Our transport authority's workshops move buses under repair, bogie trolleys and heavy trailers over level concrete and short yards. We invite designs for a battery-electric tow tug, steered by one person on foot, under an open framework.

1. Quantity: 80 tugs a year.
2. It tows or pushes wheeled loads of 20 t on the level at 5 km/h, with a rolling resistance of 2%. The drive is rated 48 V and 6.6 kW.
3. To start a stuck load it pulls 6.8 kN at the coupling on dry concrete.
4. Our towing eyes take a 40 mm pin, are up to 50 mm thick, and have their centres 250 to 400 mm above the floor.
5. It carries 500 kg of tools, spread over a deck no higher than 750 mm.
6. With the handle upright it is at most 2,100 mm long with its coupling, 1,100 mm wide and 1,700 mm high. It weighs at most 1,500 kg with its battery, for our goods lifts.
7. One charge gives 30 minutes of pulling at full load. We have 48 V chargers for lead-acid traction batteries, and cranes to lift batteries out from above.
8. Either hand can drive it. The walker can keep to either side of the tug's line. The handle bears 500 N in any direction.
9. It stops when the handle is let go, and when it backs into its walker. It complies with ISO 3691-1.
10. It brakes itself when the power fails. Two people can still push a dead tug aside.
11. It works in rain and on wet floors.
12. Our own fitters maintain it. Bearings, seals and screws are of standard sizes, so that we can tender for spares separately. The brake can be changed without taking out the drive axle.

# The design

**What 20 tonnes asks of the tyres**

With 20 t behind, 500 kg on deck and a tug of about 1,130 kg, rolling takes 21.63 t × 9.81 × 0.02 = 4.24 kN. At 5 km/h (1.39 m/s) that is 5.9 kW at the floor, so the 6.6 kW rating leaves little for losses.

Starting at 6.8 kN is a matter of grip. Even if the whole 1,130 kg stood on the driven wheels, the tyres would need a friction of 6.8 / 11.1 = 0.61. Without ballast the tug would weigh about 855 kg and need 0.81. I therefore carry about 275 kg of steel plate: ten side plates of about 17.5 kg and six rear plates of 16.7 kg. Roughly a third of the weight rests on the steered wheels. The pull, 272 mm above the floor, shifts 6.8 × 272 / 1,090 = 1.7 kN of it back, so the real need is an estimated 0.7 to 0.8.

**Big wheels at the hitch, a close pair at the handle**

Two driven 500 × 220 mm tyres stand at the coupling end. The battery lies between the axles, which are 1,090 mm apart. The coupling bolts to the same 12 mm S355 plates that carry the hubs, so the pull doesn't cross the battery frame.

At the handle end, two 340 × 115 mm tyres stand 80 mm either side of the steering axis. On one common hub they would scrub in a standing turn, because they must then roll in opposite directions. Each has its own two 6206 bearings. Steering is by hand, 80° each way, on two 32010 tapered rollers.

**54 to 1, with the last step in the hubs**

A 500 mm tyre at 5 km/h turns at 53 rpm and the motor at 2,865, so the ratio is 54. It comes from 18:54, 17:51 and a planetary 6:1 in each hub.

- **Running:** 22 Nm × 54 × 0.91 / 0.25 m = 4.32 kN, against 4.24 needed.
- **Peak:** 40 Nm gives 7.86 kN.

The alternative is to put all the reduction in the middle. The 60 Nm brake would then load each half-shaft with 60 × 54 / 2 = 1,620 Nm, which is 1,200 MPa in its 19 mm neck. With the last step in the hub the neck sees 270 Nm and 200 MPa.

The shafts and most gears are 16MnCr5, hobbed, case hardened and ground. The large final wheel is 42CrMo4 with induction-hardened teeth. Each hub runs on two 32016 tapered rollers.

The welded frame can't hold bearing tolerances. The spindles therefore float 2.5 mm in the axle plates' holes and take their line from the transaxle. Picked shims make up the frame's width.

**A coupling that meets every eye**

The jaws stand 104 mm apart. A 50 mm eye has only 27 mm of freedom up or down between them, so one fixed height can't cover 250 to 400 mm. Six rows of M16 threads at 50 mm pitch give five heights, with jaw centres from 222 to 422 mm. Eight bolts go in from inside with the wheels on, and share 6.8 kN at 850 N each. The 40 mm pin bends at 6,800 × 119 / 4 / 6,283 = 32 MPa.

**A frame that is also the battery box**

Laser-cut S235 plates of 8 to 12 mm plug together with tabs and slots, so 80 frames a year need little jigging. The 5 mm deck lid spans a bay of 640 × 496 mm. Under 500 kg spread evenly it sees about 0.41 × 0.0155 × (496 / 5)² = 63 MPa, before its slots and the short free edges beside the ears are counted. A load on one point would be much worse.

The lid hinges up on a gas strut. Guides and stops lead the hanging 300 kg battery into place, and two clamps hold it by its lifting lugs.

**A handle that lets the walker step aside**

A box-section arm hinges through 80°, and a gas spring raises it. A sensor sets the brake when the arm is upright or fully down. The base under the arm latches straight or 18° to either side. That moves the handle 280 mm off the centre line when it is fully down, and less when it is raised.

Both thumb paddles sit on one shaft, so either hand drives. A Hall sensor reads the shaft, and a separate neutral switch must agree with it. A sprung button at the head's tip meets the walker's body.

At 80 a year a mould for the head doesn't pay, so its shells, neck and loops are printed in ASA. Two S355 bars carry the shells, and a 14 mm steel bar stiffens the loops' roots.

**Stopping and being pushed**

The brake is applied by springs on the motor's tail. It gives 60 × 54 / 0.25 m = 13 kN at the tyres, more than they can grip. Braking also takes weight off them: without tools on deck, at a friction of 0.75, they hold 0.75 × (7.4 − 1.2) = 4.7 kN. A freely rolling load, 21.1 t with the tug, then stops from 5 km/h in about 4.4 m. When towing, the walker goes ahead of the handle and could be pushed that far, or pinned against a wall. The controller must therefore be set to 2 km/h at most, for all driving, since a slight fall in the floor can hide the load from it. The model's drive still runs at 5 km/h. The lower speed leaves 4.4 × (2 / 5)² = 0.7 m on dry concrete. Before release, braking trials in the wet must show whether the setting has to come down further. A pull handle with a twist lock releases the brake through a cable, and its switch then bars driving.

**Processes and bought parts**

The gear case is sand cast in grey iron and the drive hubs in ductile iron, then machined. Rims are turned after welding, because the press-on tyres need a true seat. Covers are welded from flat and folded 3 mm sheet. Motor, brake, controller, battery, bearings, seals and bevel gears are bought.

**Cables through the steering**

Two of the 12 mm power leads are clipped along a side plate, clear of the battery's way out. A 300 A fuse sits on the battery's pole. The 8 mm harness passes down the 24 mm bore of the kingpin, along the fork and up through the base. At the hinge it slides through a guide into a loop inside the arm's cowl, so nothing hangs outside.

**Building and servicing it**

1. Weld and coat the frame.
2. Lift in the closed transaxle, pick the shims, and bolt on spindles, hubs and wheels.
3. Fit the coupling, then the fork, base, arm and head.
4. Fit the electrics, the battery, the ballast and the covers.

With the right wheel and the brake's lever off, the hatch behind that wheel lets out the encoder and brake.

**Check against the brief**

1. 80 a year: the processes suit it, but the hours of welding, machining and printing have still to be worked out.
2. 20 t at 5 km/h, 48 V, 6.6 kW: the speed is missed, since the controller must hold the tug to 2 km/h, and the trials in the wet may lower that. It stays open with the loads' brakes (point 9). The drive alone could do it on paper, with only 1 to 2% of pull in hand at an assumed efficiency of 91%, which has to be measured, and a worse floor slows the tug.
3. 6.8 kN: met in torque and at the coupling. Grip on dry concrete is to be tested, with more ballast over the driven wheels if it falls short, and on a wet floor the tyres slip first.
4. Eyes: met, 222 to 422 mm, but each change of height means moving eight bolts.
5. Deck: height met at 658 of 750 mm; 500 kg, if it is spread, is met on paper at 63 of 235 MPa, with the slots and free edges to be tested.
6. Size and mass:
   - Length about 1,890 of 2,100 mm, width 994 of 1,100 mm over the tyres' bulge, height 1,535 of 1,700 mm: met.
   - Mass 1,130 kg by budget. A tally of the pieces comes nearer 1,280 kg. Both meet the limit of 1,500 kg; to be weighed.
7. Charge: 160 A for 30 minutes takes 80 of 210 Ah; to be tested. The battery lifts out from above: met. The vents serve driving only, so the lid must stand open for charging and the deck must be clear. Hydrogen could explode under a shut lid, so before release the charger must be made unable to feed the battery unless the lid is open. This is missed, and the model has no such lock. A switch at the lid could stop the charger, but it has to be settled first whether the workshops' chargers and their plugs have contacts for it.
8. Either hand: met. Either side: met, with the handle about 125 to 275 mm off the line over the angles at which it drives. 500 N on the handle: the arm bears it at about 95 of 235 MPa; the hinge, the base and the printed neck and loops are to be tested.
9. Stopping for the walker: missed at full load. ISO 3691-1: to be tested. At full load and 5 km/h it would stop too late for a walker it runs into; from 2 km/h it still needs about 0.7 m on dry concrete, and more in the wet, enough to pin someone. To end that, the loads need brakes that the tug works; the workshops have yet to say whether theirs have any.
10. Brakes without power: met. Pushing a dead tug: 2% of its weight, about 220 to 250 N, or 320 to 350 N with the tools on deck, plus gear drag; to be tested.
11. Rain: the lid's slots lie beside the cells, and the head's switches are sealed; to be tested. Full load on a wet floor needs a friction of about 4.2 / (7.4 + 1) = 0.5 to tow and 4.2 / (7.4 − 1) = 0.66 to push, and neither is shown; tread and ballast must be settled by trials there.
12. Standard bearings, seals and screws, and brake access: met. Most gears and the axle's shims are our own, and the shims must be picked again if the axle is changed.

design.py (build123d, millimetres) builds the pieces and their assembly, and ends with product, the parts list, where each made piece names the folder of its shop programs. Its other words: bodies: what moves as one, the first standing still; joins: how the copies of a body hold; joints: a tree, each at 0 in the pose drawn; stops: copies that meet at the end of a range; loops: pins that close a linkage; couples: gears, screws, belts and cables; followers: pushed along until they touch; rolls: how it runs on the floor; springs: their two ends; cables: drawn only; order: each copy with the way it comes from, and how far; show: about six seconds of the product at work; along: threaded on before the wire is fixed; window: a spring in windows of both bodies; carries: the load of its use; yearly: how many are made in a year; spec: the ratings, loads, sizes and flows of such a product; drives: what moves each axis; tools: tool points with their payload. Part 1 of 6:

FILE: design.py
"""Walk-behind electric tow tug, 20 t class. The tiller end is the front (+x), so the left side is +y."""
import functools
from math import acos, asin, atan, atan2, cos, degrees, hypot, pi, radians, sin, tan

from build123d import *


# ---- Main sizes; x = 0 is the drive axle
DRIVE_TYRE_D, DRIVE_TYRE_W = 500, 220
FRONT_TYRE_D, FRONT_TYRE_W = 340, 115
AXLE_Z, FRONT_AXLE_Z = DRIVE_TYRE_D / 2, FRONT_TYRE_D / 2
WHEELBASE = 1090
DECK_Z, LID_T = 658, 5
FRAME_TOP = DECK_Z - LID_T
STEER_RANGE, TILLER_RANGE, THROTTLE_RANGE, BELLY_TRAVEL = 80, 80, 40, 5
WELD_GAP, SEAT_PRESS = 0.1, 0.012  # between plates that are let in; on the seat of a bearing's turning ring (m5)
VENT_W = 10  # too narrow for a finger
TAB_L, SHORT_TAB_L, TAB_PLAY = 50, 30, 0.4  # tabs and slots place the frame's plates for welding

# ---- Chassis
FLOOR_Z, FLOOR_T, FLOOR_END = 141, 10, 810
BAY_Y, SIDE_T = 320, 10
SIDE_Y = BAY_Y + SIDE_T
BULKHEAD_X, BULKHEAD_T, BULKHEAD_FOOT = 276, 12, 127
BAY_X = BULKHEAD_X + BULKHEAD_T
BATTERY_WALL_X, WALL_T = 784, 8
FLOOR_TABS, SIDE_TABS, WALL_TABS, AXLE_TABS, REAR_TABS, GUSSET_TAB = (390, 540), (250, 540), (240, 480), (220, 540), (160, 600), 300
FLOOR_WINDOW, SIDE_WINDOW, SIDE_WINDOW_Z = (380, 400), (400, 270), 330  # they save weight
AIR_SLOT_L, AIR_SLOT_PITCH, AIR_WAY_Y, LID_SLOT_Y = 180, 20, 286, 278  # air rises beside the battery, from the floor to the lid
EAR_X, EAR_TOP, EYE, EYE_D = 752, 784, (807, 731), 34
PROW = (1038, 497)
UPPER_SLOPE, LOWER_SLOPE = 62.5, 57.5
FRONT_WALL_T, FRONT_WALL_SETBACK, LIP_Z, LIP_TOP, FRONT_WALL_FOOT = 5, 15, 740, 768, 153
REAR_Y, AXLE_PLATE_T = 243, 12
AXLE_PLATE_Y = REAR_Y + AXLE_PLATE_T
TAIL_X, KEEL_Z, KEEL_END, KEEL_T = -285, 100, 205, 4
REAR_WALL_X, REAR_WALL_T = -175, 8
SPINDLE_FLOAT = 2.5  # in the axle plates' holes: the transaxle, not the welded frame, sets the spindles in line
HITCH_COLUMNS, HITCH_PITCH = (-250, -200), 50
HITCH_ROWS = [197 + HITCH_PITCH * row for row in range(6)]
HITCH_HOLES = [(x, z) for x in HITCH_COLUMNS for z in HITCH_ROWS]
LID_SCREWS = [(x, side * (REAR_Y + AXLE_PLATE_T / 2)) for x in (-120, 230) for side in (-1, 1)]
LID_PIVOT, LID_NECK_X, LID_GAP, LID_GRIP = (865, 672), 712, 1, 12  # the battery's lid swings on two bosses between the ears
LID_BOSS_D, LID_BOSS_L, LID_PIN_D, LID_PIN_L, LID_LUG_T = 24, 20, 12, 10, 8
STRUT_FOOT, STRUT_HEAD, STRUT_LUG_T, STRUT_LUG_PITCH = (380, 175), (745, 635), 10, 24  # a gas strut beside the battery holds the lid up from 20 degrees on
STRUT_OPEN_L, STRUT_STROKE, STRUT_TUBE_L = 800, 350, 435
BIG_GROMMET_D, CORNER_GROMMET_D, HARNESS_GROMMET_D, SMALL_GROMMET_D = 50, 40, 20, 16
CABLE_Z, CABLE_Y, SOCKET_Y, MINUS_Y = 608, 288, -222, -150
CORNER_X, CORNER_Z = 225, 577  # the cables leave by the axle plates, turn on the fenders, and enter the bay 34 beside the battery
GUARD_CORNER, GUARD_T, GUARD_H, GUARD_GAP = (193, 320), 4, 84, 6
RUN_Z, RUN_PITCH, RUN_CLIPS_X, CLIP_REACH = 560, 24, (400, 690), 14  # two cables are clipped along each side plate, clear of the battery's way out
BULKHEAD_GROMMETS = [(y, CORNER_Z) for y in (-CABLE_Y, CABLE_Y)]
BAY_GROMMETS = [(-CABLE_Y, RUN_Z), (SOCKET_Y, CABLE_Z), (MINUS_Y, CABLE_Z), (CABLE_Y, RUN_Z)]
STOP_CABLE, REAR_WALL_GROMMET = (-215, 545), (-226, 545)

# ---- Fenders, covers and ballast
FENDER_Y, FENDER_Z, SHELF_T, SKIRT_T, SHOULDER_T = 490, 546, 12, 5, 4
COVER_Y, COVER_T = 440, 3
FENDER_PLAN = [(TAIL_X, COVER_Y), (-197, FENDER_Y), (187, FENDER_Y), (BULKHEAD_X - 1, COVER_Y)]
SHOULDER_X, SHOULDER_FOOT, SHOULDER_EAVE, SHOULDER_SLOPE = -153, 424, 587, 30
ARCH = [(-69, 533), (66, 533)]
STOP_X, STOP_Y, STOP_HOLE_D = -217, -440, 22.5
COVER_SHAPE = [(BAY_X + 0.5, FLOOR_Z), (BAY_X + 0.5, DECK_Z), (900, DECK_Z), (1058, 502), (874, 188), (798, FLOOR_Z)]
COVER_NOSE_R = 40
STUD, STUD_D, DISC_D, DISC_T, DISC_HOLES = (522, 533), 30, 80, 8, 40
SIDE_BALLASTS, SIDE_BALLAST_T = 5, 10  # each side, 17.5 kg a plate
REAR_BALLASTS, REAR_BALLAST_T = 3, 25  # each side, 16.7 kg a plate
REAR_BOLT = (52, 360)
SIDE_SPACER_L = COVER_Y - COVER_T - SIDE_Y - SIDE_BALLASTS * SIDE_BALLAST_T
REAR_SPACER_L = DECK_Z - COVER_T - FENDER_Z - REAR_BALLASTS * REAR_BALLAST_T

# ---- Hitch
HITCH_Z, HITCH_H, HITCH_T, JAW_T, DROP_PIN_X, DROP_PIN_D = 197, 150, 12, 15, -275, 40
HITCH_FRONT = REAR_WALL_X - 3
HITCH_SHIM_T = 2  # picked on assembly, to the welded frame's width
HITCH_Y = REAR_Y - HITCH_SHIM_T
HITCH_BOLTS = [(x, z) for x in HITCH_COLUMNS for z in HITCH_ROWS[1:3]]
JAW_Z = (HITCH_Z + 8, HITCH_Z + HITCH_H - 8 - JAW_T)
COTTER_Z, PIN_NOSE_D = JAW_Z[0] - JAW_Z[1] - JAW_T - 6, 18  # the cotter sits on the drop pin's nose
COTTER_HOLE_D, COTTER_D, COTTER_L, COTTER_LEG, COTTER_EYE = 4, 3.6, 64, 26, 20  # DIN 11024 size 4, for pins of 14 to 20

# ---- Transaxle, along its own Z from the middle of the differential
CASE_Y, CASE_TILT = 156, 40
FIRST_M, MOTOR_TEETH, FIRST_TEETH = 2, 18, 54
FINAL_M, COUNTER_TEETH, FINAL_TEETH = 3, 17, 51
BEVEL_M, SPIDER_TEETH, SIDE_TEETH = 3.5, 10, 16
HUB_M, SUN_TEETH, PLANET_TEETH, RING_TEETH = 1.5, 18, 45, 108
BACKLASH = 0.15
COUNTER_X = FINAL_M * (COUNTER_TEETH + FINAL_TEETH) / 2
MOTOR_X = COUNTER_X + FIRST_M * (MOTOR_TEETH + FIRST_TEETH) / 2
RATIO = FIRST_TEETH / MOTOR_TEETH * FINAL_TEETH / COUNTER_TEETH * RING_TEETH / SUN_TEETH
MOTOR_RPM, MOTOR_NM, MOTOR_PEAK_NM, EFFICIENCY = 2865, 22, 40, 0.91
JOINT_Z, CASE_FLOOR_Z, CASE_BACK_Z, CASE_LID_T = -36, 57, REAR_Y - CASE_Y, 20
LID_FACE_Z = JOINT_Z - CASE_LID_T
CASE_ROOM, CASE_WALL, CASE_DRAFT = [(0, 88), (COUNTER_X, 66), (MOTOR_X, 32)], 18, 1.5
CASE_SCREWS = [(-89, 36), (-89, -36), (5, 96), (5, -96), (130, 69.5), (130, -69.5), (204, 28), (204, -28)]
CASE_DOWELS = [(-48, 84), (62, -86)]
DOWEL_SLIP_D = 8.03  # the 8 dowels are pressed into gear case and carrier, and slip into lid and cap
OIL_PLUG_Z, SPOT_FACE_D, SPOT_FACE_DEPTH = 15, 24, 3
DRAIN_ANGLE, LEVEL_ANGLE = 90 + CASE_TILT, -110  # the oil stands 45 over the axle: the first wheel dips 35, and it reaches the countershaft's bearings
PILOT_D, SHAFT_WAY_D, SHAFT_SEAL, SEAL_TRACK_D = 70, 32, (30, 42, 7), 29.95
END_FLOAT, SHAFT_FLOAT = 0.3, 0.8  # of the shafts in the gear case; at each end of a half shaft
# The axle has a shim inside the right axle plate, picked from 0 to 6 to the welded frame's width, and one under each spindle's flange. Those two are picked so that plate and
# shims always come to 18 on the right and 15 on the left: the hubs stay at one distance from the differential, and the half shafts keep their float
AXLE_SHIM_T, BEARING_SHIM_T = 3, 0.5  # as drawn; the second is picked to the hub bearings' play
MOUNT_PCD, MOUNT_SCREWS, MOUNT_FLANGE_D = 136, 6, 170
TUBE_D, TUBE_WALL, TUBE_SOCKET = 60, 5, 4
TUBE_FLANGE_T, TUBE_PCD, END_FLANGE_T = 12, 104, 25
PILOT_L, PILOT_SEAT_L = 25, 14
TUBE_L = CASE_Y + LID_FACE_Z - TUBE_FLANGE_T + REAR_Y - AXLE_SHIM_T - END_FLANGE_T + 2 * TUBE_SOCKET
DIFF_ROOM_D, DIFF_HALF, DIFF_D, DIFF_FLANGE_D, DIFF_PCD, CROSS_PIN_D = 72, 24, 88, 116, 102, 14
DIFF_FLATS, DIFF_CORNER_R, DIFF_WINDOW_D = 64, 10, 24
SPIDER_WASHER, SIDE_WASHER, PLANET_WASHER = (14.1, 24, 1.5), (40.1, 50, 1), (25.1, 42, 1)  # hardened; bore, outside, thickness
LOCK_PIN_R, LOCK_PIN_D, LOCK_PIN_L = 38.5, 3, 30
FIRST_FACE, FINAL_FACE = (-22, -2), (22, 52)
KEY_W, KEY_H, KEY_L, KEY_Z, KEY_DEPTH = 8, 7, 25, -18, 4  # DIN 6885 A
MOTOR_D, MOTOR_L, MOTOR_FLANGE_W, MOTOR_FLANGE_T, MOTOR_PILOT_D, MOTOR_HOLES, ROTOR_D = 190, 244, 190, 14, 50, 152, 110
BRAKE_D, BRAKE_L, BRAKE_PCD, ENCODER_L = 160, 62, 140, 22
LEVER_ANGLE, LEVER_R, LEVER_PIN_D, RELEASE_STROKE, RELEASE_AT = -15, 195, 8, 30, (0, 628)  # the brake's lever, and its handle's y and z on the rear wall
CABLE_LUG, CABLE_LUG_Y = (44, 30, 10), -130
RELEASE_BEND_R = 75  # the Bowden cable's tightest bend
HATCH_D, HATCH_T, HATCH_PCD = BRAKE_D + 2, 3, 192  # behind the wheel: encoder and brake, less its lever, come out here, and the motor gains room to leave its pilot
B6010, B6205, B6206 = (50, 80, 16), (25, 52, 15), (30, 62, 16)  # bore, outside, width
B32016, B32010, B6800 = (80, 125, 29), (50, 80, 20), (10, 19, 5)
DIFF_BORE, COUNTER_BORE, FRONT_BORE = B6010[1] + 0.01, B6205[1] + 0.01, B6206[1] - 0.025  # seats of the outer rings: H7, H7, N7
HUB_BORE, BOSS_BORE = B32016[1] - 0.07, B32010[1] - 0.06  # R7

# ---- Wheel hub, along its own Z from the outer face of the axle plate
SPINDLE_FLANGE_T, SEAL_LAND_D, HUB_START, WHEEL_RELIEF = 13, 100, 30, 4
SPINDLE_FLANGE_TOP = AXLE_SHIM_T + SPINDLE_FLANGE_T
HUB_BEARINGS_Z = (42, 76.5)
HUB_FACE_Z = HUB_BEARINGS_Z[1] + B32016[2] + BEARING_SHIM_T
HUB_FLANGE_D, HUB_FLANGE_T, HUB_SPIGOT_D = 239, 18, 168
DRUM_D, DRUM_END, RING_PCD, RING_SCREWS = 200, 194, 184, 8
HUB_COVER_D, HUB_COVER_Z, HUB_COVER_T = 175, 170, 15
CARRIER_D, CARRIER_T, CARRIER_R, PLANET_ROOM_D = 134, 20, 29, 74
CAP_D, CAP_T, CAP_SCREW_R, CAP_DOWEL_R, CAP_SEAT_D = 142, 10, 56, 42, 20
PLANET_R = HUB_M * (SUN_TEETH + PLANET_TEETH) / 2
PLANET_W, PLANET_PLAY, PLANET_PIN_D, NEEDLE_D, NEEDLE_W = 30, 0.2, 25, 32, 26
PLANET_Z = HUB_FACE_Z + CARRIER_T + PLANET_WASHER[2] + PLANET_PLAY
PLANET_ANGLES = (0, 120, 240)
SPLINE_M, SPLINE_TEETH, SPLINE_START, SPLINE_L, SPLINE_PLAY, SUN_L = 1.25, 18, 10, 26, 0.15, 41
SHANK_D, TRACK_LEAD, TRACK_BLANK_D = 28, 15, 30.35  # spline and shank pass inside the shaft seal's lip, and a cone of 15 degrees leads it onto its track
HUB_PLUG_L, SHAFT_NOSE = 14, 5
SHAFT_END = AXLE_PLATE_Y + HUB_COVER_Z + HUB_COVER_T - HUB_PLUG_L - SHAFT_FLOAT  # a half shaft floats between the cross pin and the hub's middle plug
OIL_PLUG_R, RATING_PLATE, RATING_PLATE_R, RATING_SCREWS = 69, (34, 78), 54, 66
RIM_D, RIM_WALL, RIM_FLANGE_D, RIM_Z, RIM_DISC_T = 254, 6, 280, 130, 10
RIM_SHOULDER, RIM_RUN_OUT, DISC_BEVEL, DISC_LEAD = 1, 16, 5, 1
WELD_STOCK = 1.5  # left on each face of the rims and the axle tube that is turned after welding
WHEEL_PCD, WHEEL_SCREWS = 219, 6
DRIVE_LUGS, FRONT_LUGS = 18, 24
DRIVE_BAND_T, FRONT_BAND_T, BAND_PRESS = 5, 4, 0.09  # the steel band that a press-on tyre is bonded to, and the least that it is tight: the rim's tolerance is all plus, the band's all minus

# ---- Steering, about the steering axis
NOSE_R, NOSE_Z, NOSE_TOP, NOSE_T, NOSE_FLOOR_Z = 185, 392, 497, 6, 396
NOSE_LID_X, NOSE_POSTS = 1024, [(60, -95), (60, 95)]
BOSS_D, BOSS_NECK, BOSS_Z, BOSS_TOP, KING_BEARINGS_Z = 110, 72, 388, 466, (398, 436)
SEAL_SLEEVE_L, NIPPLE_ANGLE, NIPPLE_Z = 10, 135, 427
KING_FLANGE_D, KING_FLANGE_T, KING_PCD, KING_LAND_D, KING_BORE = 110, 14, 88, 60, 24
STEER_STOP_R, STEER_STOP_ANGLE, STOP_SLEEVE_D = 150, -20, 22
NOSE_RIB_H, NOSE_RIB_ANGLES = 52, (-90, 0, 90)
NOSE_BRACE_L, NOSE_BRACE_Z, NOSE_SLOT, NOSE_SLOT_AT = 170, 485, (4.5, 11), (9, 435)
CABLE_CLIP_X, CABLE_CLIP_Y = 150, 14  # under the crown
CROWN_Z, CROWN_R, FORK_T, ARM_END, ARM_W = 372, 180, 12, 337, 120
CHEEK_Y, CHEEK_TOP_W, CHEEK_R, CHEEK_BOLTS = 153, 176, 57, 50
FRONT_WHEEL_Y, FRONT_HUB_W, FRONT_HUB_D, FRONT_RIM_D, FRONT_RIM_BORE, FRONT_FLANGE_D = 80, 100, 76, 127, 117, 139
BASE_X, BASE_D, BASE_SEAM_Z, BASE_TOP_Z, BASE_BORE, BASE_FLOOR_Z, BASE_WAY_D = 297, 168, 445, 458, 120, 402, 50
BASE_Z = CROWN_Z + FORK_T
BASE_SCREWS = [(x, y) for x in (-24, 24) for y in (-40, 40)]
PLUNGER_ANGLE, SET_SCREW_ANGLES, PLUNGER_Z = 232, (-42, 95), 417
# The tiller latches aside, so that one can walk beside the tug; latched so, at full lock and fully down, it stays over 25 clear of the side cover
SWIVEL_RANGE, INDEX_PIN_D, INDEX_STROKE = 18, 10, 10
DOG_D, DOG_L, SET_SCREW_L = 8.5, 6, 25  # ISO 4028 M12
BASE_GROOVE_W, BASE_GROOVE_DEPTH, SWIVEL_STOP_D, SWIVEL_STOP_L = 9, 4, 8, 20

# ---- Tiller, about its hinge
HINGE = (WHEELBASE + 292, 553)
TILLER_LEAN, HINGE_PIN_D, SLEEVE_D = 1, 16, 25
CLEVIS_Y, CLEVIS_T, CLEVIS_BACK, CLEVIS_FRONT, CLEVIS_R, CLEVIS_HORN, CLEVIS_FOOT_T = 45, 6, -49, 56, 43, 69, 8
CLEVIS_Z = BASE_TOP_Z - HINGE[1]
CLEVIS_SCREWS = [(x, y) for x in (-13, 41) for y in (-32, 32)]
SENSOR_AT, CLEVIS_WAY = (0, -14), (10, 12)
SENSOR_GAP, DRIVE_UNTIL, HEEL_T, HINGE_PLAY = 2, 68, 10, 0.6
TILLER_W, TILLER_DEPTH, TILLER_WALL, HEEL_L, TILLER_L = 80, 40, 3, 35, 720
COWL_T, COWL_EDGE, COWL_HEEL_Z, COWL_FOOT, COWL_KNEE, COWL_TOP = 3, 12, 15, (43, 40), (90, 103), (24.5, 697)
KEYHOLE_D, KEYHOLE_L, HOLDER_HOLE_D = 13, 16, 11
STOP_SCREW, STOP_BAR_D, HEEL_STOP, HEEL_STOP_H = (-4, 56), 18, 10, 20
GAS_PIN, GAS_PIN_D, GAS_STUD_Z, GAS_STUD_L, GAS_EYE_W = (35, -67), 10, 440, 16, 12
CABLE_EXIT_Z, HARNESS_D, HARNESS_Y, STUD_PAD_T = 130, 8, 20, 8
# The harness is clamped in the clevis's foot and in the tube's wall, and wears a braided sleeve between them. A slot in the heel lets it pass. As the tiller goes down,
# 46 of it slide through a guide into a loop in the cowl, so that it never bends under 25
HARNESS_GUIDE_AT, HARNESS_GUIDE_T, GUIDE_BUSH = (32, 32), 8, (10, 12, 9, 18, 1)
HEEL_SLOT_Y, HEEL_SLOT_W, HEEL_SLOT_TOP, HEEL_NOTCH_X = 17, 26, 18, 4

# ---- Tiller head: X runs along it from the throttle shaft, Z is square to its top
HEAD_TILT, HEAD_HALF, HEAD_WALL, PRINT_GAP = 35, 47, 4, 0.2
HEAD_MITRE = HEAD_TILT - TILLER_LEAN
HEAD_PLATE_X, HEAD_PLATE_Z, HEAD_PLATE_T = -203, -22, 8
HEAD_SCREWS = [(y, HEAD_PLATE_Z + z) for y in (-20, 20) for z in (-11, 11)]
NECK_START, NECK_END, NECK_FLOOR_T = -207, -90, 12
HEAD_BAR_Y, HEAD_BAR_T, HEAD_BAR_H, HEAD_BAR_ROOT_H, HEAD_BAR_END, HEAD_BAR_HOLE_D, BAR_EYE_X = 35, 10, 12, 19, -14, 4.6, (-26, -16)
BAR_EYE_PLAY = 0.5  # beside and under a bar's tip, for the plate's tolerance and its powder coat
NECK_PLATE, NECK_SLEEVE_D, GLAND_D, GLAND_WAY_D = (53, 37, 5), 8, 16, 24
HEAD_TOP, HEAD_BOTTOM = 42, -52
HUMP_HALF, HUMP_FOOT, HUMP_SLOPE, KEY_ALONG, GAUGE_ALONG = 36, (NECK_START, 11), 25.5, 42, 91
THROTTLE_D, THROTTLE_HALF, PADDLE_Y, PADDLE_T, GRIP_Y = 10, 74, 48.5, 16, 66
THROTTLE_BEARINGS_Y, BEARING_WAY_D = (40.5, GRIP_Y), 14  # in the shells and in the loops' ends, so that a hand's weight can't hold the shaft
THROTTLE_SLEEVE_D, THROTTLE_SLEEVE_BORE, SLEEVE_HOLE_D = 12.5, 10.1, 3.5
# Centre line and section of a loop: x, y, z, half width in the loop's plane, half height
LOOP_ROWS = [(0, GRIP_Y, 0, 17, 17), (-1, 96, -2, 16, 16), (-5, 130, -9, 16, 16), (-12, 164, -19, 16, 16), (-29, 192, -29, 16, 17),
             (-56, 206, -36, 16, 18), (-87, 205, -39, 17, 20), (-116, 192, -38, 17, 21), (-139, 167, -34, 18, 23),
             (-155, 135, -29, 20, 25), (-163, 100, -25, 23, 27), (-167, 68, -22, 26, 28), (-168, 40, -21, 28, 29)]
# The pod inside each loop: y, x from, x to, z from, z to
POD_ROWS = [(22, -164, -48, -45, 23), (48, -165, -55, -46, 25), (74, -162, -70, -45, 19), (100, -157, -80, -43, 10), (128, -149, -88, -41, 0), (139, -143, -95, -36, -6)]
TENON_X, TENON_Y, TENON_Z, LOOP_SEAT_Z = (-165, -106), 16, (-41, -21), -48  # a loop's tenon in the neck
LOOP_SCREWS, LOOP_SEAT_DEPTH = [(x, 25) for x in (-152, -119)], B6800[2] + PRINT_GAP
LOOP_BAR_AT, LOOP_BAR_D, LOOP_BAR_HALF = (sum(TENON_X) / 2, sum(TENON_Z) / 2), 14, 105
SHELL_SCREWS = [(x, y) for x in (-78, 20) for y in (-HEAD_BAR_Y, HEAD_BAR_Y)]
BELLY_HALF, BELLY_BACK, BELLY_LOW, BELLY_HIGH, HEAD_BUTTONS = 36, 37, -43, 34, [(-1, -8), (18, -8)]
# The belly button slides in four dry bushes on two steel pins, and touches its pocket nowhere
BELLY_PINS, BELLY_PIN_D, BELLY_PIN_L, BELLY_PIN_X = [(y, -5) for y in (-22, 22)], 6, 50, 19
BELLY_BUSH_D, BELLY_BUSH_L, BELLY_GUIDE_L, BELLY_PLAY, BELLY_LUG_Z = 8, 10, 31, 0.7, (1, 17)
BROW_X = 58  # from here the button's brow stands level with the head's top
POD_CAP, POD_CAP_AT, POD_CAP_WAY, POD_CAP_SEAT = (19, 12, 6), (-93, 88, 5), (0.4, 0.4, 0.8), 2  # half length, half width, height; place and direction on the left pod
SEAT_WALL_X, SEAT_WALL_HALF, SEAT_WALL_TOP, SHELL_LIP, DRAIN_D, DRAIN_Y = (23, 29), 28, 9, (2, 3), 5, 22
GASKET_T, GASKET_GAP = 3, 2  # foam, between neck and shells
CRANK_D, CRANK_ENDS, CRANK_Y, CRANK_WEB_T, CRANK_ARM_W, CRANK_ARM_R, CRANK_PIN_Y = 20, (-10, 32), 16, 8, 9, 23.5, -3
PEG_D, PEG_L, PEG_R, NEUTRAL_CAM_R, NOTCH_DEPTH, NOTCH_FLANK, MAGNET = 4, 28, 19, 16, 2.5, 18, (10, 25, 8)
SPRING_WIRE, SPRING_R, SPRING_TURNS, SPRING_PITCH, SPRING_BEND_R, SPRING_LEG_R, SPRING_PRELOAD = 1.2, 11.5, 4, 1.5, 2.4, 31, 70
BOARD_AT, BOARD_SIZE, BOARD_T, BOARD_HOLES = (-30, -19, -32), (74, 36), 1.6, [(-32, 13), (-32, -13), (12, -13)]
BOARD_PLUGS = {"harness": (-23, 0), "neutral": (-10, 11), "belly": (3, 11), "buttons": (-9, -2)}
BELLY_SPRING = dict(wire=1.2, outer=13, active_coils=9, free_length=46, fitted_length=36, ends="closed")

# ---- Electrics
BATTERY, BATTERY_X, BATTERY_PLAY, BATTERY_EYE_D, BATTERY_EYE_Z, POLE_H = (474, 496, 430), 541, 2, 25, 40, 25
GUIDE_T, GUIDE_TOP, GUIDE_LEAD, GUIDE_PITCH, BATTERY_STOP_Y, BATTERY_STOP_TOP = 8, 400, 110, 440, 180, 645
LEDGE_W, LEDGE_T, CLAMP_W, CLAMP_NOSE_W, CLAMP_T, CLAMP_Y = 50, 10, 36, 16, 8, 278
HEAT_PLATE, HEAT_PLATE_AT = (410, 230, 10), (0, 490)  # y, z on the rear wall
HEAT_PLATE_SCREWS = [(u, v) for u in (-190, 190) for v in (-101, 101)]
CONTROLLER, CONTROLLER_AT, CONTROLLER_HOLES = (212, 155, 70), (75, 0), [(u, v) for u in (-96, 96) for v in (-67, 67)]
CONTACTOR_AT, BEEPER_AT, KEY_FUSE_AT = (-90, 25), (-100, -80), (-168, -70)
CONTACTOR_HOLES, BEEPER_HOLES, KEY_FUSE_HOLES = [(0, -42), (0, 42)], [(-26, 0), (26, 0)], [(-23, 0), (23, 0)]
SOCKET_Z, SOCKET_WINDOW, SOCKET_HOLES = 595, (58, 28), [(0, -27), (0, 27)]


# ======== Sketches and patterns ========

def polar(radius, angle):
    return radius * cos(radians(angle)), radius * sin(radians(angle))


def bolt_circle(pcd, count, start=0):
    return [polar(pcd / 2, start + 360 * k / count) for k in range(count)]


def outline(corners, plane=Plane.XY):
    """A sketch through the corners; a third number rounds that corner."""
    points = [corner[:2] for corner in corners]
    if sum(a[0] * b[1] - a[1] * b[0] for a, b in zip(points, points[1:] + points[:1])) < 0:
        points.reverse()
    with BuildSketch(plane) as sketch:
        Polygon(*points, align=None)
        for u, v, radius in (corner for corner in corners if len(corner) > 2):
            fillet(sketch.vertices().sort_by_distance((u, v, 0))[0], radius)
    return sketch.sketch


def chamfered(section):
    """The (radius, z) corners of a turned section given as (diameter, z); a third number chamfers that corner."""
    points, out = [Vector(corner[0] / 2, corner[1]) for corner in section], []
    for k, (corner, here) in enumerate(zip(section, points)):
        if len(corner) > 2:
            out += [here + (other - here).normalized() * corner[2] for other in (points[k - 1], points[(k + 1) % len(points)])]
        else:
            out.append(here)
    return [(p.X, p.Y) for p in out]


def turned(section):
    return outline(chamfered(section), Plane.XZ)


def folded(line, thickness, radius, plane=Plane.XY):
    """The section of a sheet whose outer face follows the line clockwise; a third number is that bend's own inside radius."""
    points = [Vector(*corner[:2]) for corner in line]
    normals = [(b - a).normalized().cross(Vector(0, 0, 1)) for a, b in zip(points, points[1:])]
    outer, inner = [], []
    for k, (corner, here) in enumerate(zip(line, points)):
        before, after = normals[max(k - 1, 0)], normals[min(k, len(normals) - 1)]
        behind = here + (before + after) * (thickness / (1 + before.dot(after)))
        inside = corner[2] if len(corner) > 2 else radius
        radii = [(inside + thickness,), (inside,)][::1 if before.cross(after).Z < 0 else -1] if 0 < k < len(line) - 1 else [(), ()]
        outer.append((here.X, here.Y, *radii[0]))
        inner.append((behind.X, behind.Y, *radii[1]))
    return outline(outer + inner[::-1], plane)


def square_cut(blank, seed, thickness):
    """The sheet behind the smooth side of the blank that is nearest to seed, with its edges square to it as the laser leaves them."""
    skin = [min(blank.faces(), key=lambda face: face.distance_to(seed))]
    for face in skin:
        for other in blank.faces():
            shared = [edge for edge in other.edges() if any(edge.is_same(own) for own in face.edges())]
            if shared and not any(other.is_same(known) for known in skin):
                if face.normal_at(shared[0] @ 0.5).dot(other.normal_at(shared[0] @ 0.5)) > 0.999:
                    skin.append(other)
    return Solid.thicken(Shell(skin), -thickness)


def hull(circles, grow=0, plane=Plane.XY):
    """The belt line round circles (x, radius) that lie along X."""
    circles = [(x, radius + grow) for x, radius in circles]
    angles = [180, *(degrees(acos((a[1] - b[1]) / (b[0] - a[0]))) for a, b in zip(circles, circles[1:])), 0]
    spot = lambda k, angle: Vector(circles[k][0], 0) + Vector(*polar(circles[k][1], angle))
    edges = []
    for side in (1, -1):
        for k in range(len(circles)):
            start, end = side * angles[k], side * angles[k + 1]
            edges.append(Edge.make_three_point_arc(spot(k, start), spot(k, (start + end) / 2), spot(k, end)))
            if k:
                edges.append(Edge.make_line(spot(k - 1, start), spot(k, start)))
    return plane * Face(Wire(edges))


def holes(diameter, spots, plane=Plane.XY, depth=None):
    """Drills the part being built from a plane: right through, or to a depth that ends in the drill's point."""
    with Locations(plane), Locations(*spots):
        if depth is None:
            Hole(diameter / 2, 1000)
        else:
            point = diameter / 2 / tan(radians(59))
            Cylinder(diameter / 2, depth, align=HANGING, mode=Mode.SUBTRACT)
            with Locations((0, 0, -depth)):
                Cone(0, diameter / 2, point, align=HANGING, mode=Mode.SUBTRACT)


STANDING, HANGING = (Align.CENTER, Align.CENTER, Align.MIN), (Align.CENTER, Align.CENTER, Align.MAX)
PITCH = {3: 0.5, 4: 0.7, 5: 0.8, 6: 1, 8: 1.25, 10: 1.5, 12: 1.75, 16: 2}
CLEAR = {3: 3.4, 4: 4.5, 5: 5.5, 6: 6.6, 8: 9, 10: 11, 12: 13.5, 16: 17.5}


def drill_depth(size, depth):
    return depth + 3 * PITCH[size]


def tapped(size, spots, plane, depth):
    """Blind threads at their major diameter, with the tapping drill's deeper hole."""
    holes(size - PITCH[size], spots, plane, drill_depth(size, depth))
    with Locations(plane), Locations(*spots):
        Cylinder(size / 2, depth, align=HANGING, mode=Mode.SUBTRACT)


def countersunk(size, spots, plane):
    """For ISO 10642 heads."""
    with Locations(plane), Locations(*spots):
        CounterSinkHole(CLEAR[size] / 2, 1.12 * size, counter_sink_angle=90)


def block(x, y, z, mode=Mode.ADD):
    """A box between the given ends, in the part being built."""
    with Locations((sum(x) / 2, sum(y) / 2, sum(z) / 2)):
        Box(*(abs(b - a) for a, b in (x, y, z)), mode=mode)


def span(middle, size):
    return middle - size / 2, middle + size / 2


def tab_slot(x, y, z):
    """The slot for a tab that has these ends, in the part being built."""
    block(*((min(ends) - TAB_PLAY / 2, max(ends) + TAB_PLAY / 2) for ends in (x, y, z)), Mode.SUBTRACT)


def post(diameter, spots, start, end, plane=Plane.XY, mode=Mode.ADD):
    """Cylinders that stand on a plane from start to end, in the part being built."""
    with Locations(plane.offset((start + end) / 2)), Locations(*spots):
        Cylinder(diameter / 2, abs(end - start), mode=mode)


def lathe_piece(section):
    with BuildPart() as piece:
        revolve(turned(section), Axis.Z)
    return piece.part


def ring_section(bore, outside, start, end, edge=0):
    broken = (edge,) if edge else ()
    return [(bore, start, *broken), (outside, start, *broken), (outside, end, *broken), (bore, end, *broken)]


def flank(module, count, radius, backlash):
    """Half the angle that a 20 degree involute tooth spans at a radius."""
    involute, pitch = lambda angle: tan(angle) - angle, module * count / 2
    pressure = acos(min(pitch * cos(radians(20)) / radius, 1))
    return degrees((pi * module / 2 - backlash) / (2 * pitch) + involute(radians(20)) - involute(pressure))


def gear(module, count, plane=Plane.XY):
    """A spur gear's section, with a tooth on +X."""
    pitch = module * count / 2
    root, tip = pitch - 1.25 * module, pitch + module
    base, step = max(pitch * cos(radians(20)), root), 360 / count
    spot = lambda k, radius, side: polar(radius, k * step + side * flank(module, count, radius, BACKLASH))
    edges = []
    for k in range(count):
        for side in (-1, 1):
            edges.append(Edge.make_three_point_arc(spot(k, base, side), spot(k, pitch, side), spot(k, tip, side)))
            if base > root:
                edges.append(Edge.make_line(spot(k, root, side), spot(k, base, side)))
        edges.append(Edge.make_three_point_arc(spot(k, tip, -1), polar(tip, k * step), spot(k, tip, 1)))
        edges.append(Edge.make_three_point_arc(spot(k, root, 1), polar(root, (k + 0.5) * step), spot(k + 1, root, -1)))
    return plane * Face(Wire(edges))


def inner_teeth(module, count, radii, backlash=BACKLASH):
    """The corners of a broached hole with inner teeth, with a gap on +X."""
    rising = [(radius, flank(module, count, radius, -backlash)) for radius in radii]
    gap = [(radius, -half) for radius, half in rising] + rising[::-1]
    return [polar(radius, 360 * k / count + angle) for k in range(count) for radius, angle in gap]


def cut_teeth(module, count, start, end):
    """Hobs the part being built between two heights."""
    with BuildSketch(Plane.XY.offset(start)) as gaps:
        Circle(module * (count / 2 + 2))
        add(gear(module, count), mode=Mode.SUBTRACT)
    extrude(gaps.sketch, end - start, dir=(0, 0, 1), mode=Mode.SUBTRACT)


def tip_d(module, count):
    return module * (count + 2)


def radial(angle, radius, z):
    """A plane that faces outward from the Z axis."""
    return Plane((*polar(radius, angle), z), x_dir=(0, 0, 1), z_dir=(*polar(1, angle), 0))


ORIGIN = [(0, 0)]


# ======== Chassis ========

def prow_x(z, setback=0):
    """Where the front edge of the side plates is at a height."""
    slope = UPPER_SLOPE if z > PROW[1] else LOWER_SLOPE
    return PROW[0] - setback - abs(z - PROW[1]) / tan(radians(slope))


def upper_wall(z, y=0):
    """The outer face of the upper front wall: X runs down the slope."""
    return Plane((prow_x(z, FRONT_WALL_SETBACK), y, z), x_dir=(cos(radians(UPPER_SLOPE)), 0, -sin(radians(UPPER_SLOPE))),
                 z_dir=(sin(radians(UPPER_SLOPE)), 0, cos(radians(UPPER_SLOPE))))


SOCKET_PLANE = upper_wall(SOCKET_Z, SOCKET_Y)
FRAME_TOP_PLANE = Plane.XY.offset(FRAME_TOP)
REAR_LID_SCREWS = sorted({(x, 0) for x, y in LID_SCREWS})
MOUNT_HOLES = [(x, AXLE_Z + z) for x, z in bolt_circle(MOUNT_PCD, MOUNT_SCREWS, CASE_TILT)]
HATCH_AT, HATCH_SCREWS = (MOTOR_X * cos(radians(CASE_TILT)), AXLE_Z + MOTOR_X * sin(radians(CASE_TILT))), bolt_circle(HATCH_PCD, 2, CASE_TILT + 90)
HATCH_HOLES = [(HATCH_AT[0] + x, HATCH_AT[1] + z) for x, z in HATCH_SCREWS]
LEVER_TIP = tuple(a + b for a, b in zip(HATCH_AT, polar(LEVER_R, CASE_TILT - LEVER_ANGLE)))
LEVEL_WINDOW = (CASE_Y + OIL_PLUG_Z, AXLE_Z + (REAR_WALL_X + REAR_WALL_T / 2) * tan(radians(CASE_TILT - LEVEL_ANGLE)))
WALL_SCREWS = [(HEAT_PLATE_AT[0] + u, HEAT_PLATE_AT[1] + v) for u, v in HEAT_PLATE_SCREWS]
RUN_SCREWS = [(x, RUN_Z + level * (RUN_PITCH / 2 + CLIP_REACH)) for level in (1, -1) for x in RUN_CLIPS_X]
FLOOR_SPAN, BULKHEAD_SPAN = (FLOOR_Z - FLOOR_T, FLOOR_Z), (BULKHEAD_X, BAY_X)
WALL_SPAN, REAR_WALL_SPAN = (BATTERY_WALL_X, BATTERY_WALL_X + WALL_T), (REAR_WALL_X, REAR_WALL_X + REAR_WALL_T)
GUIDES_X, GUIDE_Y = span(BATTERY_X, GUIDE_PITCH), BATTERY[1] / 2 + BATTERY_PLAY
CLAMP_Z = FLOOR_Z + BATTERY[2] + BATTERY_EYE_Z - (BATTERY_EYE_D ** 2 - CLAMP_NOSE_W ** 2) ** 0.5 / 2
RIB_Z, LID_LUG_Y = NOSE_FLOOR_Z + FLOOR_T, BAY_Y - LID_BOSS_L - LID_PIN_L / 2
LID_LUG_TAB = span(LID_PIVOT[0] - SHORT_TAB_L / 2, SHORT_TAB_L)
STRUT_LUG_Y = BAY_Y - LID_BOSS_L + STRUT_LUG_T / 2
STRUT_LUG_SCREWS = [(x, STRUT_LUG_Y) for x in span(STRUT_HEAD[0], STRUT_LUG_PITCH)]
LIP_EDGE = (prow_x(LIP_Z, FRONT_WALL_SETBACK) - FRONT_WALL_T - LID_PIVOT[0], LIP_TOP - LID_PIVOT[1])
LID_RANGE = round(degrees(atan2(*LIP_EDGE) + acos((DECK_Z - LID_PIVOT[1]) / hypot(*LIP_EDGE))), 1)  # past centre, it leans on the front wall's lip


def make_side_plate():
    across = span(0, SIDE_T)
    with BuildPart() as plate:
        extrude(outline([(BAY_X, FLOOR_Z), (prow_x(FLOOR_Z), FLOOR_Z), (*PROW, 20), (prow_x(EAR_TOP), EAR_TOP, 10), (EAR_X, EAR_TOP, 35),
                         (EAR_X, FRAME_TOP, 3), (BAY_X, FRAME_TOP)], Plane.XZ), SIDE_T / 2, both=True)
        for x in FLOOR_TABS:
            block(span(x, TAB_L), across, FLOOR_SPAN)
        for z in SIDE_TABS:
            block(BULKHEAD_SPAN, across, span(z, TAB_L))
        for z in WALL_TABS:
            tab_slot(WALL_SPAN, across, span(z, TAB_L))
        tab_slot(span(BATTERY_X, SHORT_TAB_L), across, (CLAMP_Z - LEDGE_T, CLAMP_Z))
        holes(EYE_D, [EYE], Plane.XZ)
        holes(STUD_D - 5.6, [STUD], Plane.XZ)
        holes(5, RUN_SCREWS, Plane.XZ)
        with BuildSketch(Plane.XZ), Locations((BATTERY_X, SIDE_WINDOW_Z)):
            RectangleRounded(*SIDE_WINDOW, 60)
        extrude(amount=SIDE_T, both=True, mode=Mode.SUBTRACT)
    return plate.part


def make_floor():
    half = [(BAY_X, COVER_Y), (530, COVER_Y), (665, SIDE_Y), (FLOOR_END, SIDE_Y)]  # its wings carry the side ballast
    with BuildPart() as floor:
        extrude(outline(half + [(x, -y) for x, y in half[::-1]]), FLOOR_T)
        with BuildSketch(), Locations((BATTERY_X, 0)):
            RectangleRounded(*FLOOR_WINDOW, 40)
            with GridLocations(AIR_SLOT_L + 30, 2 * AIR_WAY_Y, 2, 2), GridLocations(0, AIR_SLOT_PITCH, 1, 3):
                SlotOverall(AIR_SLOT_L, VENT_W)
        extrude(amount=FLOOR_T, mode=Mode.SUBTRACT)
        for side in (-1, 1):
            for x in FLOOR_TABS:
                tab_slot(span(x, TAB_L), (side * BAY_Y, side * SIDE_Y), (0, FLOOR_T))
            for x in GUIDES_X:
                tab_slot(span(x, GUIDE_T), span(side * AIR_WAY_Y, SHORT_TAB_L), (0, FLOOR_T))
    return floor.part


def make_bulkhead():
    half = [(COVER_Y, BULKHEAD_FOOT), (COVER_Y, DECK_Z), (SIDE_Y + 1, DECK_Z), (SIDE_Y + 1, FRAME_TOP)]
    with BuildPart() as wall:
        extrude(outline(half + [(-y, z) for y, z in half[::-1]], Plane.YZ), BULKHEAD_T)
        holes(CORNER_GROMMET_D, BULKHEAD_GROMMETS, Plane.YZ)
        for side in (-1, 1):
            for z in SIDE_TABS:
                tab_slot((0, BULKHEAD_T), (side * BAY_Y, side * SIDE_Y), span(z, TAB_L))
            for z in AXLE_TABS:
                tab_slot((0, BULKHEAD_T), (side * REAR_Y, side * AXLE_PLATE_Y), span(z, TAB_L))
        tab_slot((0, BULKHEAD_T), (CABLE_LUG_Y, CABLE_LUG_Y + CABLE_LUG[2]), span(LEVER_TIP[1], CABLE_LUG[1] - 10))
    return wall.part


def make_battery_wall():
    with BuildPart() as wall:
        extrude(outline([(-BAY_Y, FLOOR_Z), (BAY_Y, FLOOR_Z), (BAY_Y, FRAME_TOP), (-BAY_Y, FRAME_TOP)], Plane.YZ), WALL_T)
        for z in WALL_TABS:
            block((0, WALL_T), (-SIDE_Y, SIDE_Y), span(z, TAB_L))
        holes(BIG_GROMMET_D, BAY_GROMMETS, Plane.YZ)
        for side in (-1, 1):
            tab_slot((0, WALL_T), (side * NOSE_R, side * (NOSE_R - NOSE_T)), span(GUSSET_TAB, TAB_L))
        tab_slot((0, WALL_T), span(0, FLOOR_T), span(RIB_Z + NOSE_RIB_H / 2, SHORT_TAB_L))
    return wall.part


def make_front_wall():
    edge = lambda z: (prow_x(z, FRONT_WALL_SETBACK), z)
    line = [(edge(LIP_Z)[0], LIP_TOP), edge(LIP_Z), edge(PROW[1]), edge(FRONT_WALL_FOOT)]  # water drains under its foot
    with BuildPart() as wall:
        extrude(folded(line, FRONT_WALL_T, 6, Plane.XZ), BAY_Y, both=True)
        with BuildSketch(upper_wall(NOSE_TOP + LID_T + 4)):
            Rectangle(800, 2 * (NOSE_R + WELD_GAP), align=(Align.MIN, Align.CENTER))  # its two legs are welded along the nose and the gussets
        extrude(amount=400, both=True, mode=Mode.SUBTRACT)
        with BuildSketch(SOCKET_PLANE):
            RectangleRounded(*SOCKET_WINDOW, 3)
            with Locations(*SOCKET_HOLES):
                Circle(CLEAR[6] / 2)
        extrude(amount=-FRONT_WALL_T, mode=Mode.SUBTRACT)
    return wall.part


def make_gusset():
    back = WALL_SPAN[1]
    with BuildPart() as gusset:
        extrude(outline([(back, FLOOR_Z + 5), (back + 5, FLOOR_Z), (FLOOR_END, FLOOR_Z), (prow_x(NOSE_Z), NOSE_Z), (back, NOSE_Z)], Plane.XZ), NOSE_T / 2, both=True)
        block(WALL_SPAN, span(0, NOSE_T), span(GUSSET_TAB, TAB_L))
    return gusset.part


def make_nose_brace():
    """Ties the top of the nose to a side plate, so that the battery wall isn't bent."""
    half = (BAY_Y - NOSE_R) / 2 - WELD_GAP
    with BuildPart() as brace:
        block((0, NOSE_BRACE_L), (-half, half), (0, NOSE_T))
        holes(20, [(20, 0)])  # drain
    return brace.part


NOSE_BACK = BATTERY_WALL_X + WALL_T - WHEELBASE


def nose_shape(radius, back):
    with BuildSketch() as shape:
        with BuildLine():
            Polyline((0, radius), (back, radius), (back, -radius), (0, -radius))
            ThreePointArc((0, -radius), (radius, 0), (0, radius))
        make_face()
    return shape.sketch


def make_nose_band():
    with BuildPart() as band:
        extrude(nose_shape(NOSE_R, NOSE_BACK), NOSE_TOP - NOSE_Z, dir=(0, 0, 1))
        extrude(nose_shape(NOSE_R - NOSE_T, NOSE_BACK), NOSE_TOP - NOSE_Z, dir=(0, 0, 1), mode=Mode.SUBTRACT)
        for side in (-1, 1):  # two slots for a cable tie
            flat = Plane((-NOSE_SLOT_AT[0], side * NOSE_R, NOSE_SLOT_AT[1] - NOSE_Z), x_dir=(0, 0, 1), z_dir=(0, side, 0))
            rolled = radial(side * (90 - degrees(NOSE_SLOT_AT[0] / NOSE_R)), NOSE_R, NOSE_SLOT_AT[1] - NOSE_Z)
            with Locations(flat, rolled):
                Box(NOSE_SLOT[1], NOSE_SLOT[0], 3 * NOSE_T, mode=Mode.SUBTRACT)
    return band.part


def make_nose_floor():
    reach = STEER_RANGE - degrees(1 / STEER_STOP_R)  # the stop sleeve has 1 of play in the slot
    with BuildPart() as floor:
        extrude(nose_shape(NOSE_R - NOSE_T - WELD_GAP, NOSE_BACK), FLOOR_T, dir=(0, 0, 1))
        holes(BOSS_D + 0.4, ORIGIN)
        with BuildSketch():
            SlotArc(Edge.make_three_point_arc(*(polar(STEER_STOP_R, STEER_STOP_ANGLE + turn) for turn in (-reach, 0, reach))), STOP_SLEEVE_D + 2)
        extrude(amount=FLOOR_T, dir=(0, 0, 1), mode=Mode.SUBTRACT)
    return floor.part


BOSS = [(BOSS_BORE, BOSS_Z, 1), (BOSS_D, BOSS_Z, 1), (BOSS_D, BOSS_TOP, 1), (BOSS_BORE, BOSS_TOP, 1), (BOSS_BORE, KING_BEARINGS_Z[1]),
        (BOSS_NECK, KING_BEARINGS_Z[1]), (BOSS_NECK, KING_BEARINGS_Z[0] + B32010[2]), (BOSS_BORE, KING_BEARINGS_Z[0] + B32010[2])]
LID_POST_D, LID_POST_L = 16, NOSE_TOP - NOSE_FLOOR_Z - FLOOR_T


def make_kingpin_boss():
    with BuildPart() as boss:
        revolve(turned(BOSS), Axis.Z)
        post(6, ORIGIN, (BOSS_NECK - BOSS_D) / 2 - 1, 1, radial(NIPPLE_ANGLE, BOSS_D / 2, NIPPLE_Z), Mode.SUBTRACT)  # grease way between the bearings
    return boss.part


def make_nose_rib():
    inner, outer, near, far = BOSS_D / 2 + WELD_GAP, NOSE_R - NOSE_T - 2 * WELD_GAP, STEER_STOP_R - 14, STEER_STOP_R + 14
    arch = [(near, 0), (near, 20, 5), (far, 20, 5), (far, 0)]  # the steering stop passes under it
    with BuildPart() as rib:
        extrude(outline([(inner, 0), *arch, (outer, 0), (outer, NOSE_RIB_H), (inner, NOSE_RIB_H)], Plane.XZ), FLOOR_T / 2, both=True)
    return rib.part

def make_nose_spine():
    with BuildPart() as spine:
        block((NOSE_BACK, -BOSS_D / 2 - WELD_GAP), (-FLOOR_T / 2, FLOOR_T / 2), (0, NOSE_RIB_H))
        block((NOSE_BACK - WALL_T, NOSE_BACK), span(0, FLOOR_T), span(NOSE_RIB_H / 2, SHORT_TAB_L))
    return spine.part


def make_lid_post():
    with BuildPart() as piece:
        post(LID_POST_D, ORIGIN, 0, LID_POST_L)
        tapped(5, ORIGIN, Plane.XY.offset(LID_POST_L), 14)
    return piece.part


def make_nose_lid():
    with BuildPart() as lid:
        extrude(nose_shape(NOSE_R, NOSE_LID_X - WHEELBASE), LID_T, dir=(0, 0, 1))
        for side in (-1, 1):
            block((-8, 36), (side * (NOSE_R - 7), side * NOSE_R), (0, LID_T), Mode.SUBTRACT)  # pry notch
        countersunk(5, NOSE_POSTS, Plane.XY.offset(LID_T))
    return lid.part


def make_axle_plate():
    eave = FRAME_TOP - (REAR_WALL_X - TAIL_X) * tan(radians(SHOULDER_SLOPE)) - 8
    with BuildPart() as plate:
        extrude(outline([(BULKHEAD_X, FLOOR_Z - FLOOR_T), (BULKHEAD_X, FRAME_TOP), (REAR_WALL_X, FRAME_TOP), (TAIL_X, eave), (TAIL_X, KEEL_Z + 45),
                         (TAIL_X + 45, KEEL_Z), (KEEL_END, KEEL_Z)], Plane.XZ), AXLE_PLATE_T / 2, both=True)
        for z in AXLE_TABS:
            block(BULKHEAD_SPAN, span(0, AXLE_PLATE_T), span(z, TAB_L))
        for z in REAR_TABS:
            tab_slot(REAR_WALL_SPAN, span(0, AXLE_PLATE_T), span(z, TAB_L))
        holes(PILOT_D + SPINDLE_FLOAT, [(0, AXLE_Z)], Plane.XZ)
        holes(12 + SPINDLE_FLOAT, MOUNT_HOLES, Plane.XZ)
        holes(16, HITCH_HOLES, Plane.XZ)  # tapped: the hitch is bolted on from inside, with the wheels in place
        holes(SMALL_GROMMET_D, [STOP_CABLE], Plane.XZ)
        holes(CORNER_GROMMET_D, [(CORNER_X, CORNER_Z)], Plane.XZ)
        holes(HATCH_D, [HATCH_AT], Plane.XZ)
        holes(6, HATCH_HOLES, Plane.XZ)
        tapped(5, REAR_LID_SCREWS, FRAME_TOP_PLANE, 14)
    return plate.part


def make_motor_hatch():
    with BuildPart() as hatch:
        with BuildSketch(Plane.XZ):
            Circle(HATCH_D / 2 + 4)
            SlotCenterToCenter(HATCH_PCD, 22, rotation=CASE_TILT + 90)
        extrude(amount=HATCH_T / 2, both=True)
        holes(CLEAR[6], HATCH_SCREWS, Plane.XZ)
    return hatch.part


def make_rear_wall():
    """Welded on its front side only, so that the hitch finds clean corners."""
    foot = KEEL_Z + 8
    with BuildPart() as wall:
        extrude(outline([(-REAR_Y, foot), (REAR_Y, foot), (REAR_Y, FRAME_TOP), (-REAR_Y, FRAME_TOP)], Plane.YZ), REAR_WALL_T)
        for z in REAR_TABS:
            block((0, REAR_WALL_T), (-AXLE_PLATE_Y, AXLE_PLATE_Y), span(z, TAB_L))
        holes(8, WALL_SCREWS, Plane.YZ)
        holes(SMALL_GROMMET_D, [REAR_WALL_GROMMET], Plane.YZ)
        holes(16.5, [RELEASE_AT], Plane.YZ)
        holes(30, [LEVEL_WINDOW], Plane.YZ)  # a key reaches the level plug here
        with BuildSketch(Plane.YZ):  # the motor's and the controller's warm air leaves here
            with Locations((-40, 335)), GridLocations(AIR_SLOT_L, 24, 2, 3):
                SlotOverall(AIR_SLOT_L - 20, VENT_W)
            with Locations(RELEASE_AT), GridLocations(AIR_SLOT_L + 60, 0, 2, 1):
                SlotOverall(AIR_SLOT_L, VENT_W)
        extrude(amount=REAR_WALL_T, mode=Mode.SUBTRACT)
    return wall.part


def make_cable_lug():
    """On the bulkhead; the sheath of the brake's release cable ends in it."""
    length, height, thickness = CABLE_LUG
    with BuildPart() as lug:
        extrude(outline([(BULKHEAD_X, -height / 2), (BULKHEAD_X, height / 2), (BULKHEAD_X - length, height / 2, 10), (BULKHEAD_X - length, -height / 2, 10)], Plane.XZ), -thickness)
        block(BULKHEAD_SPAN, (0, thickness), span(0, height - 10))
        holes(8, [(LEVER_TIP[0], 0)], Plane.XZ)
    return lug.part


def make_belly_plate():
    low = KEEL_Z + 8
    with BuildPart() as plate:
        extrude(folded([(BULKHEAD_X, low + FLOOR_Z - FLOOR_T - KEEL_Z), (KEEL_END, low), (REAR_WALL_X + REAR_WALL_T, low)], KEEL_T, 4, Plane.XZ), REAR_Y, both=True)
        holes(50, [(0, CASE_Y + OIL_PLUG_Z)])  # under the oil drain
        with BuildSketch(Plane.XY.offset(low)), Locations((90, -60)), GridLocations(0, 30, 1, 8):
            SlotOverall(160, VENT_W)  # air for the motor
        extrude(amount=KEEL_T, mode=Mode.SUBTRACT)
    return plate.part


def make_deck_lid():
    """Swings up for watering the cells and lifting out the battery, and stands open on its strut while the battery charges. Its weight keeps it shut."""
    half = [(BULKHEAD_X + LID_GAP, SIDE_Y - 0.5, 4), (LID_NECK_X, SIDE_Y - 0.5, 4), (LID_NECK_X, BAY_Y - LID_GAP), (prow_x(DECK_Z, FRONT_WALL_SETBACK) - 14, BAY_Y - LID_GAP, 4)]
    with BuildPart() as lid:
        extrude(outline(half + [(x, -y, *r) for x, y, *r in half[::-1]]), LID_T)
        with BuildSketch():  # over the air ways, so that no rain falls on the cells
            with Locations((BAY_X + 75, 0)), GridLocations(0, 2 * AIR_WAY_Y, 1, 2):
                SlotOverall(110, 30)  # hand holds
            with Locations((BATTERY_X + 60, 0)), GridLocations(AIR_SLOT_L, 2 * LID_SLOT_Y, 2, 2), GridLocations(0, AIR_SLOT_PITCH, 1, 2):
                SlotOverall(AIR_SLOT_L - 30, VENT_W)
        extrude(amount=LID_T, mode=Mode.SUBTRACT)
        for side in (-1, 1):
            tab_slot(LID_LUG_TAB, span(side * LID_LUG_Y, LID_LUG_T), (0, LID_T))
        countersunk(5, STRUT_LUG_SCREWS, Plane.XY.offset(LID_T))
    return lid.part


def make_lid_lug():
    x, z = LID_PIVOT
    reach = z - DECK_Z
    with BuildPart() as lug:
        extrude(outline([(x - 45, DECK_Z), (x + reach, DECK_Z), (x + reach, z + reach, reach - 1), (x - 10, z + reach, 20)], Plane.XZ), LID_LUG_T / 2, both=True)
        block(LID_LUG_TAB, span(0, LID_LUG_T), (FRAME_TOP, DECK_Z))
        holes(LID_PIN_D + 0.4, [LID_PIVOT], Plane.XZ)
    return lug.part


def make_strut_lug():
    """Is screwed under the raised lid, while the strut stands at its full length."""
    x, z = STRUT_HEAD
    with BuildPart() as lug:
        extrude(outline([(x - 22, FRAME_TOP), (x + 22, FRAME_TOP), (x + 14, z - 13, 12), (x - 14, z - 13, 12)], Plane.XZ), STRUT_LUG_T / 2, both=True)
        holes(10, [STRUT_HEAD], Plane.XZ)
        tapped(5, [(along, 0) for along, _ in STRUT_LUG_SCREWS], FRAME_TOP_PLANE, 14)
    return lug.part


def make_lid_boss():
    with BuildPart() as boss:
        post(LID_BOSS_D, ORIGIN, 0, LID_BOSS_L)
        holes(10, ORIGIN)
    return boss.part


def make_motor_lid():
    """Covers the live parts, so it is screwed down; its tail stands over the rear wall as a grip."""
    back, front = REAR_WALL_X - LID_GRIP, BULKHEAD_X - LID_GAP
    with BuildPart() as lid:
        with BuildSketch(), Locations(((back + front) / 2, 0)):
            RectangleRounded(front - back, 2 * AXLE_PLATE_Y, 4)
        extrude(amount=LID_T)
        countersunk(5, LID_SCREWS, Plane.XY.offset(LID_T))
    return lid.part


# ======== Seat of the battery ========

def make_battery_guide():
    """Its slope leads the hanging battery to the middle of the bay."""
    with BuildPart() as guide:
        extrude(outline([(GUIDE_Y, FLOOR_Z), (BAY_Y - 8, FLOOR_Z), (BAY_Y, FLOOR_Z + 8), (BAY_Y, GUIDE_TOP), (BAY_Y - 6, GUIDE_TOP), (GUIDE_Y, GUIDE_TOP - GUIDE_LEAD, 40)], Plane.YZ),
                GUIDE_T / 2, both=True)
        block(span(0, GUIDE_T), span(AIR_WAY_Y, SHORT_TAB_L), FLOOR_SPAN)
    return guide.part


def make_battery_stop():
    """Runs up the whole bay, so that the hanging battery can neither swing back nor turn."""
    face = BATTERY_X - BATTERY[0] / 2 - BATTERY_PLAY
    with BuildPart() as stop:
        extrude(outline([(BAY_X, FLOOR_Z + 10), (face, FLOOR_Z + 10), (face, BATTERY_STOP_TOP - 40), (BAY_X + 4, BATTERY_STOP_TOP), (BAY_X, BATTERY_STOP_TOP)], Plane.XZ),
                GUIDE_T / 2, both=True)
    return stop.part


def make_clamp_ledge():
    half = [(LEDGE_W / 2, BAY_Y), (LEDGE_W / 2, GUIDE_Y + 8, 10)]
    with BuildPart() as ledge:
        extrude(outline(half + [(-x, *rest) for x, *rest in half[::-1]]), LEDGE_T)
        block(span(0, SHORT_TAB_L), (BAY_Y, SIDE_Y), (0, LEDGE_T))
        holes(10, [(0, CLAMP_Y)])
    return ledge.part


def make_battery_clamp():
    """Its nose lies in the lifting eye of the tray, and holds it down."""
    half = [(CLAMP_W / 2, CLAMP_Y + 22, 6), (CLAMP_W / 2, GUIDE_Y + 12, 6), (CLAMP_NOSE_W / 2, GUIDE_Y + 4), (CLAMP_NOSE_W / 2, GUIDE_Y - 14, 4)]
    with BuildPart() as clamp:
        extrude(outline(half + [(-x, *rest) for x, *rest in half[::-1]]), CLAMP_T)
        holes(CLEAR[10], [(0, CLAMP_Y)])
    return clamp.part


# ======== Fenders, covers and ballast; the left side's pieces are drawn, at +y ========

def fender_y(x, inset):
    """Where the fender's outline is at x, moved inward by inset."""
    (x0, y0), (x1, y1) = next(pair for pair in zip(FENDER_PLAN, FENDER_PLAN[1:]) if x <= pair[1][0] or pair[1] == FENDER_PLAN[-1])
    return y0 + (y1 - y0) * (x - x0) / (x1 - x0) - inset * hypot(1, (y1 - y0) / (x1 - x0))


def fender_front(inset, end):
    """The side and the chamfered front corner of the fender, moved inward."""
    (x0, y0), (x1, y1) = FENDER_PLAN[2:]
    return [(x0 - inset * tan(atan2(y0 - y1, x1 - x0) / 2), y0 - inset, 8), (end, fender_y(end, inset))]


def shoulder_z(x):
    return SHOULDER_EAVE + (x - TAIL_X) * tan(radians(SHOULDER_SLOPE))


SHOULDER_PLANE = Plane((STOP_X, 0, shoulder_z(STOP_X)), x_dir=(cos(radians(SHOULDER_SLOPE)), 0, sin(radians(SHOULDER_SLOPE))),
                       z_dir=(-sin(radians(SHOULDER_SLOPE)), 0, cos(radians(SHOULDER_SLOPE))))


def make_fender_shelf():
    back, inset = SHOULDER_X - 12, SKIRT_T + WELD_GAP
    with BuildPart() as shelf:
        extrude(outline([(back, AXLE_PLATE_Y), (back, FENDER_Y - inset), *fender_front(inset, BULKHEAD_X), (BULKHEAD_X, AXLE_PLATE_Y)]), SHELF_T / 2, both=True)
        holes(12, [REAR_BOLT])
    return shelf.part
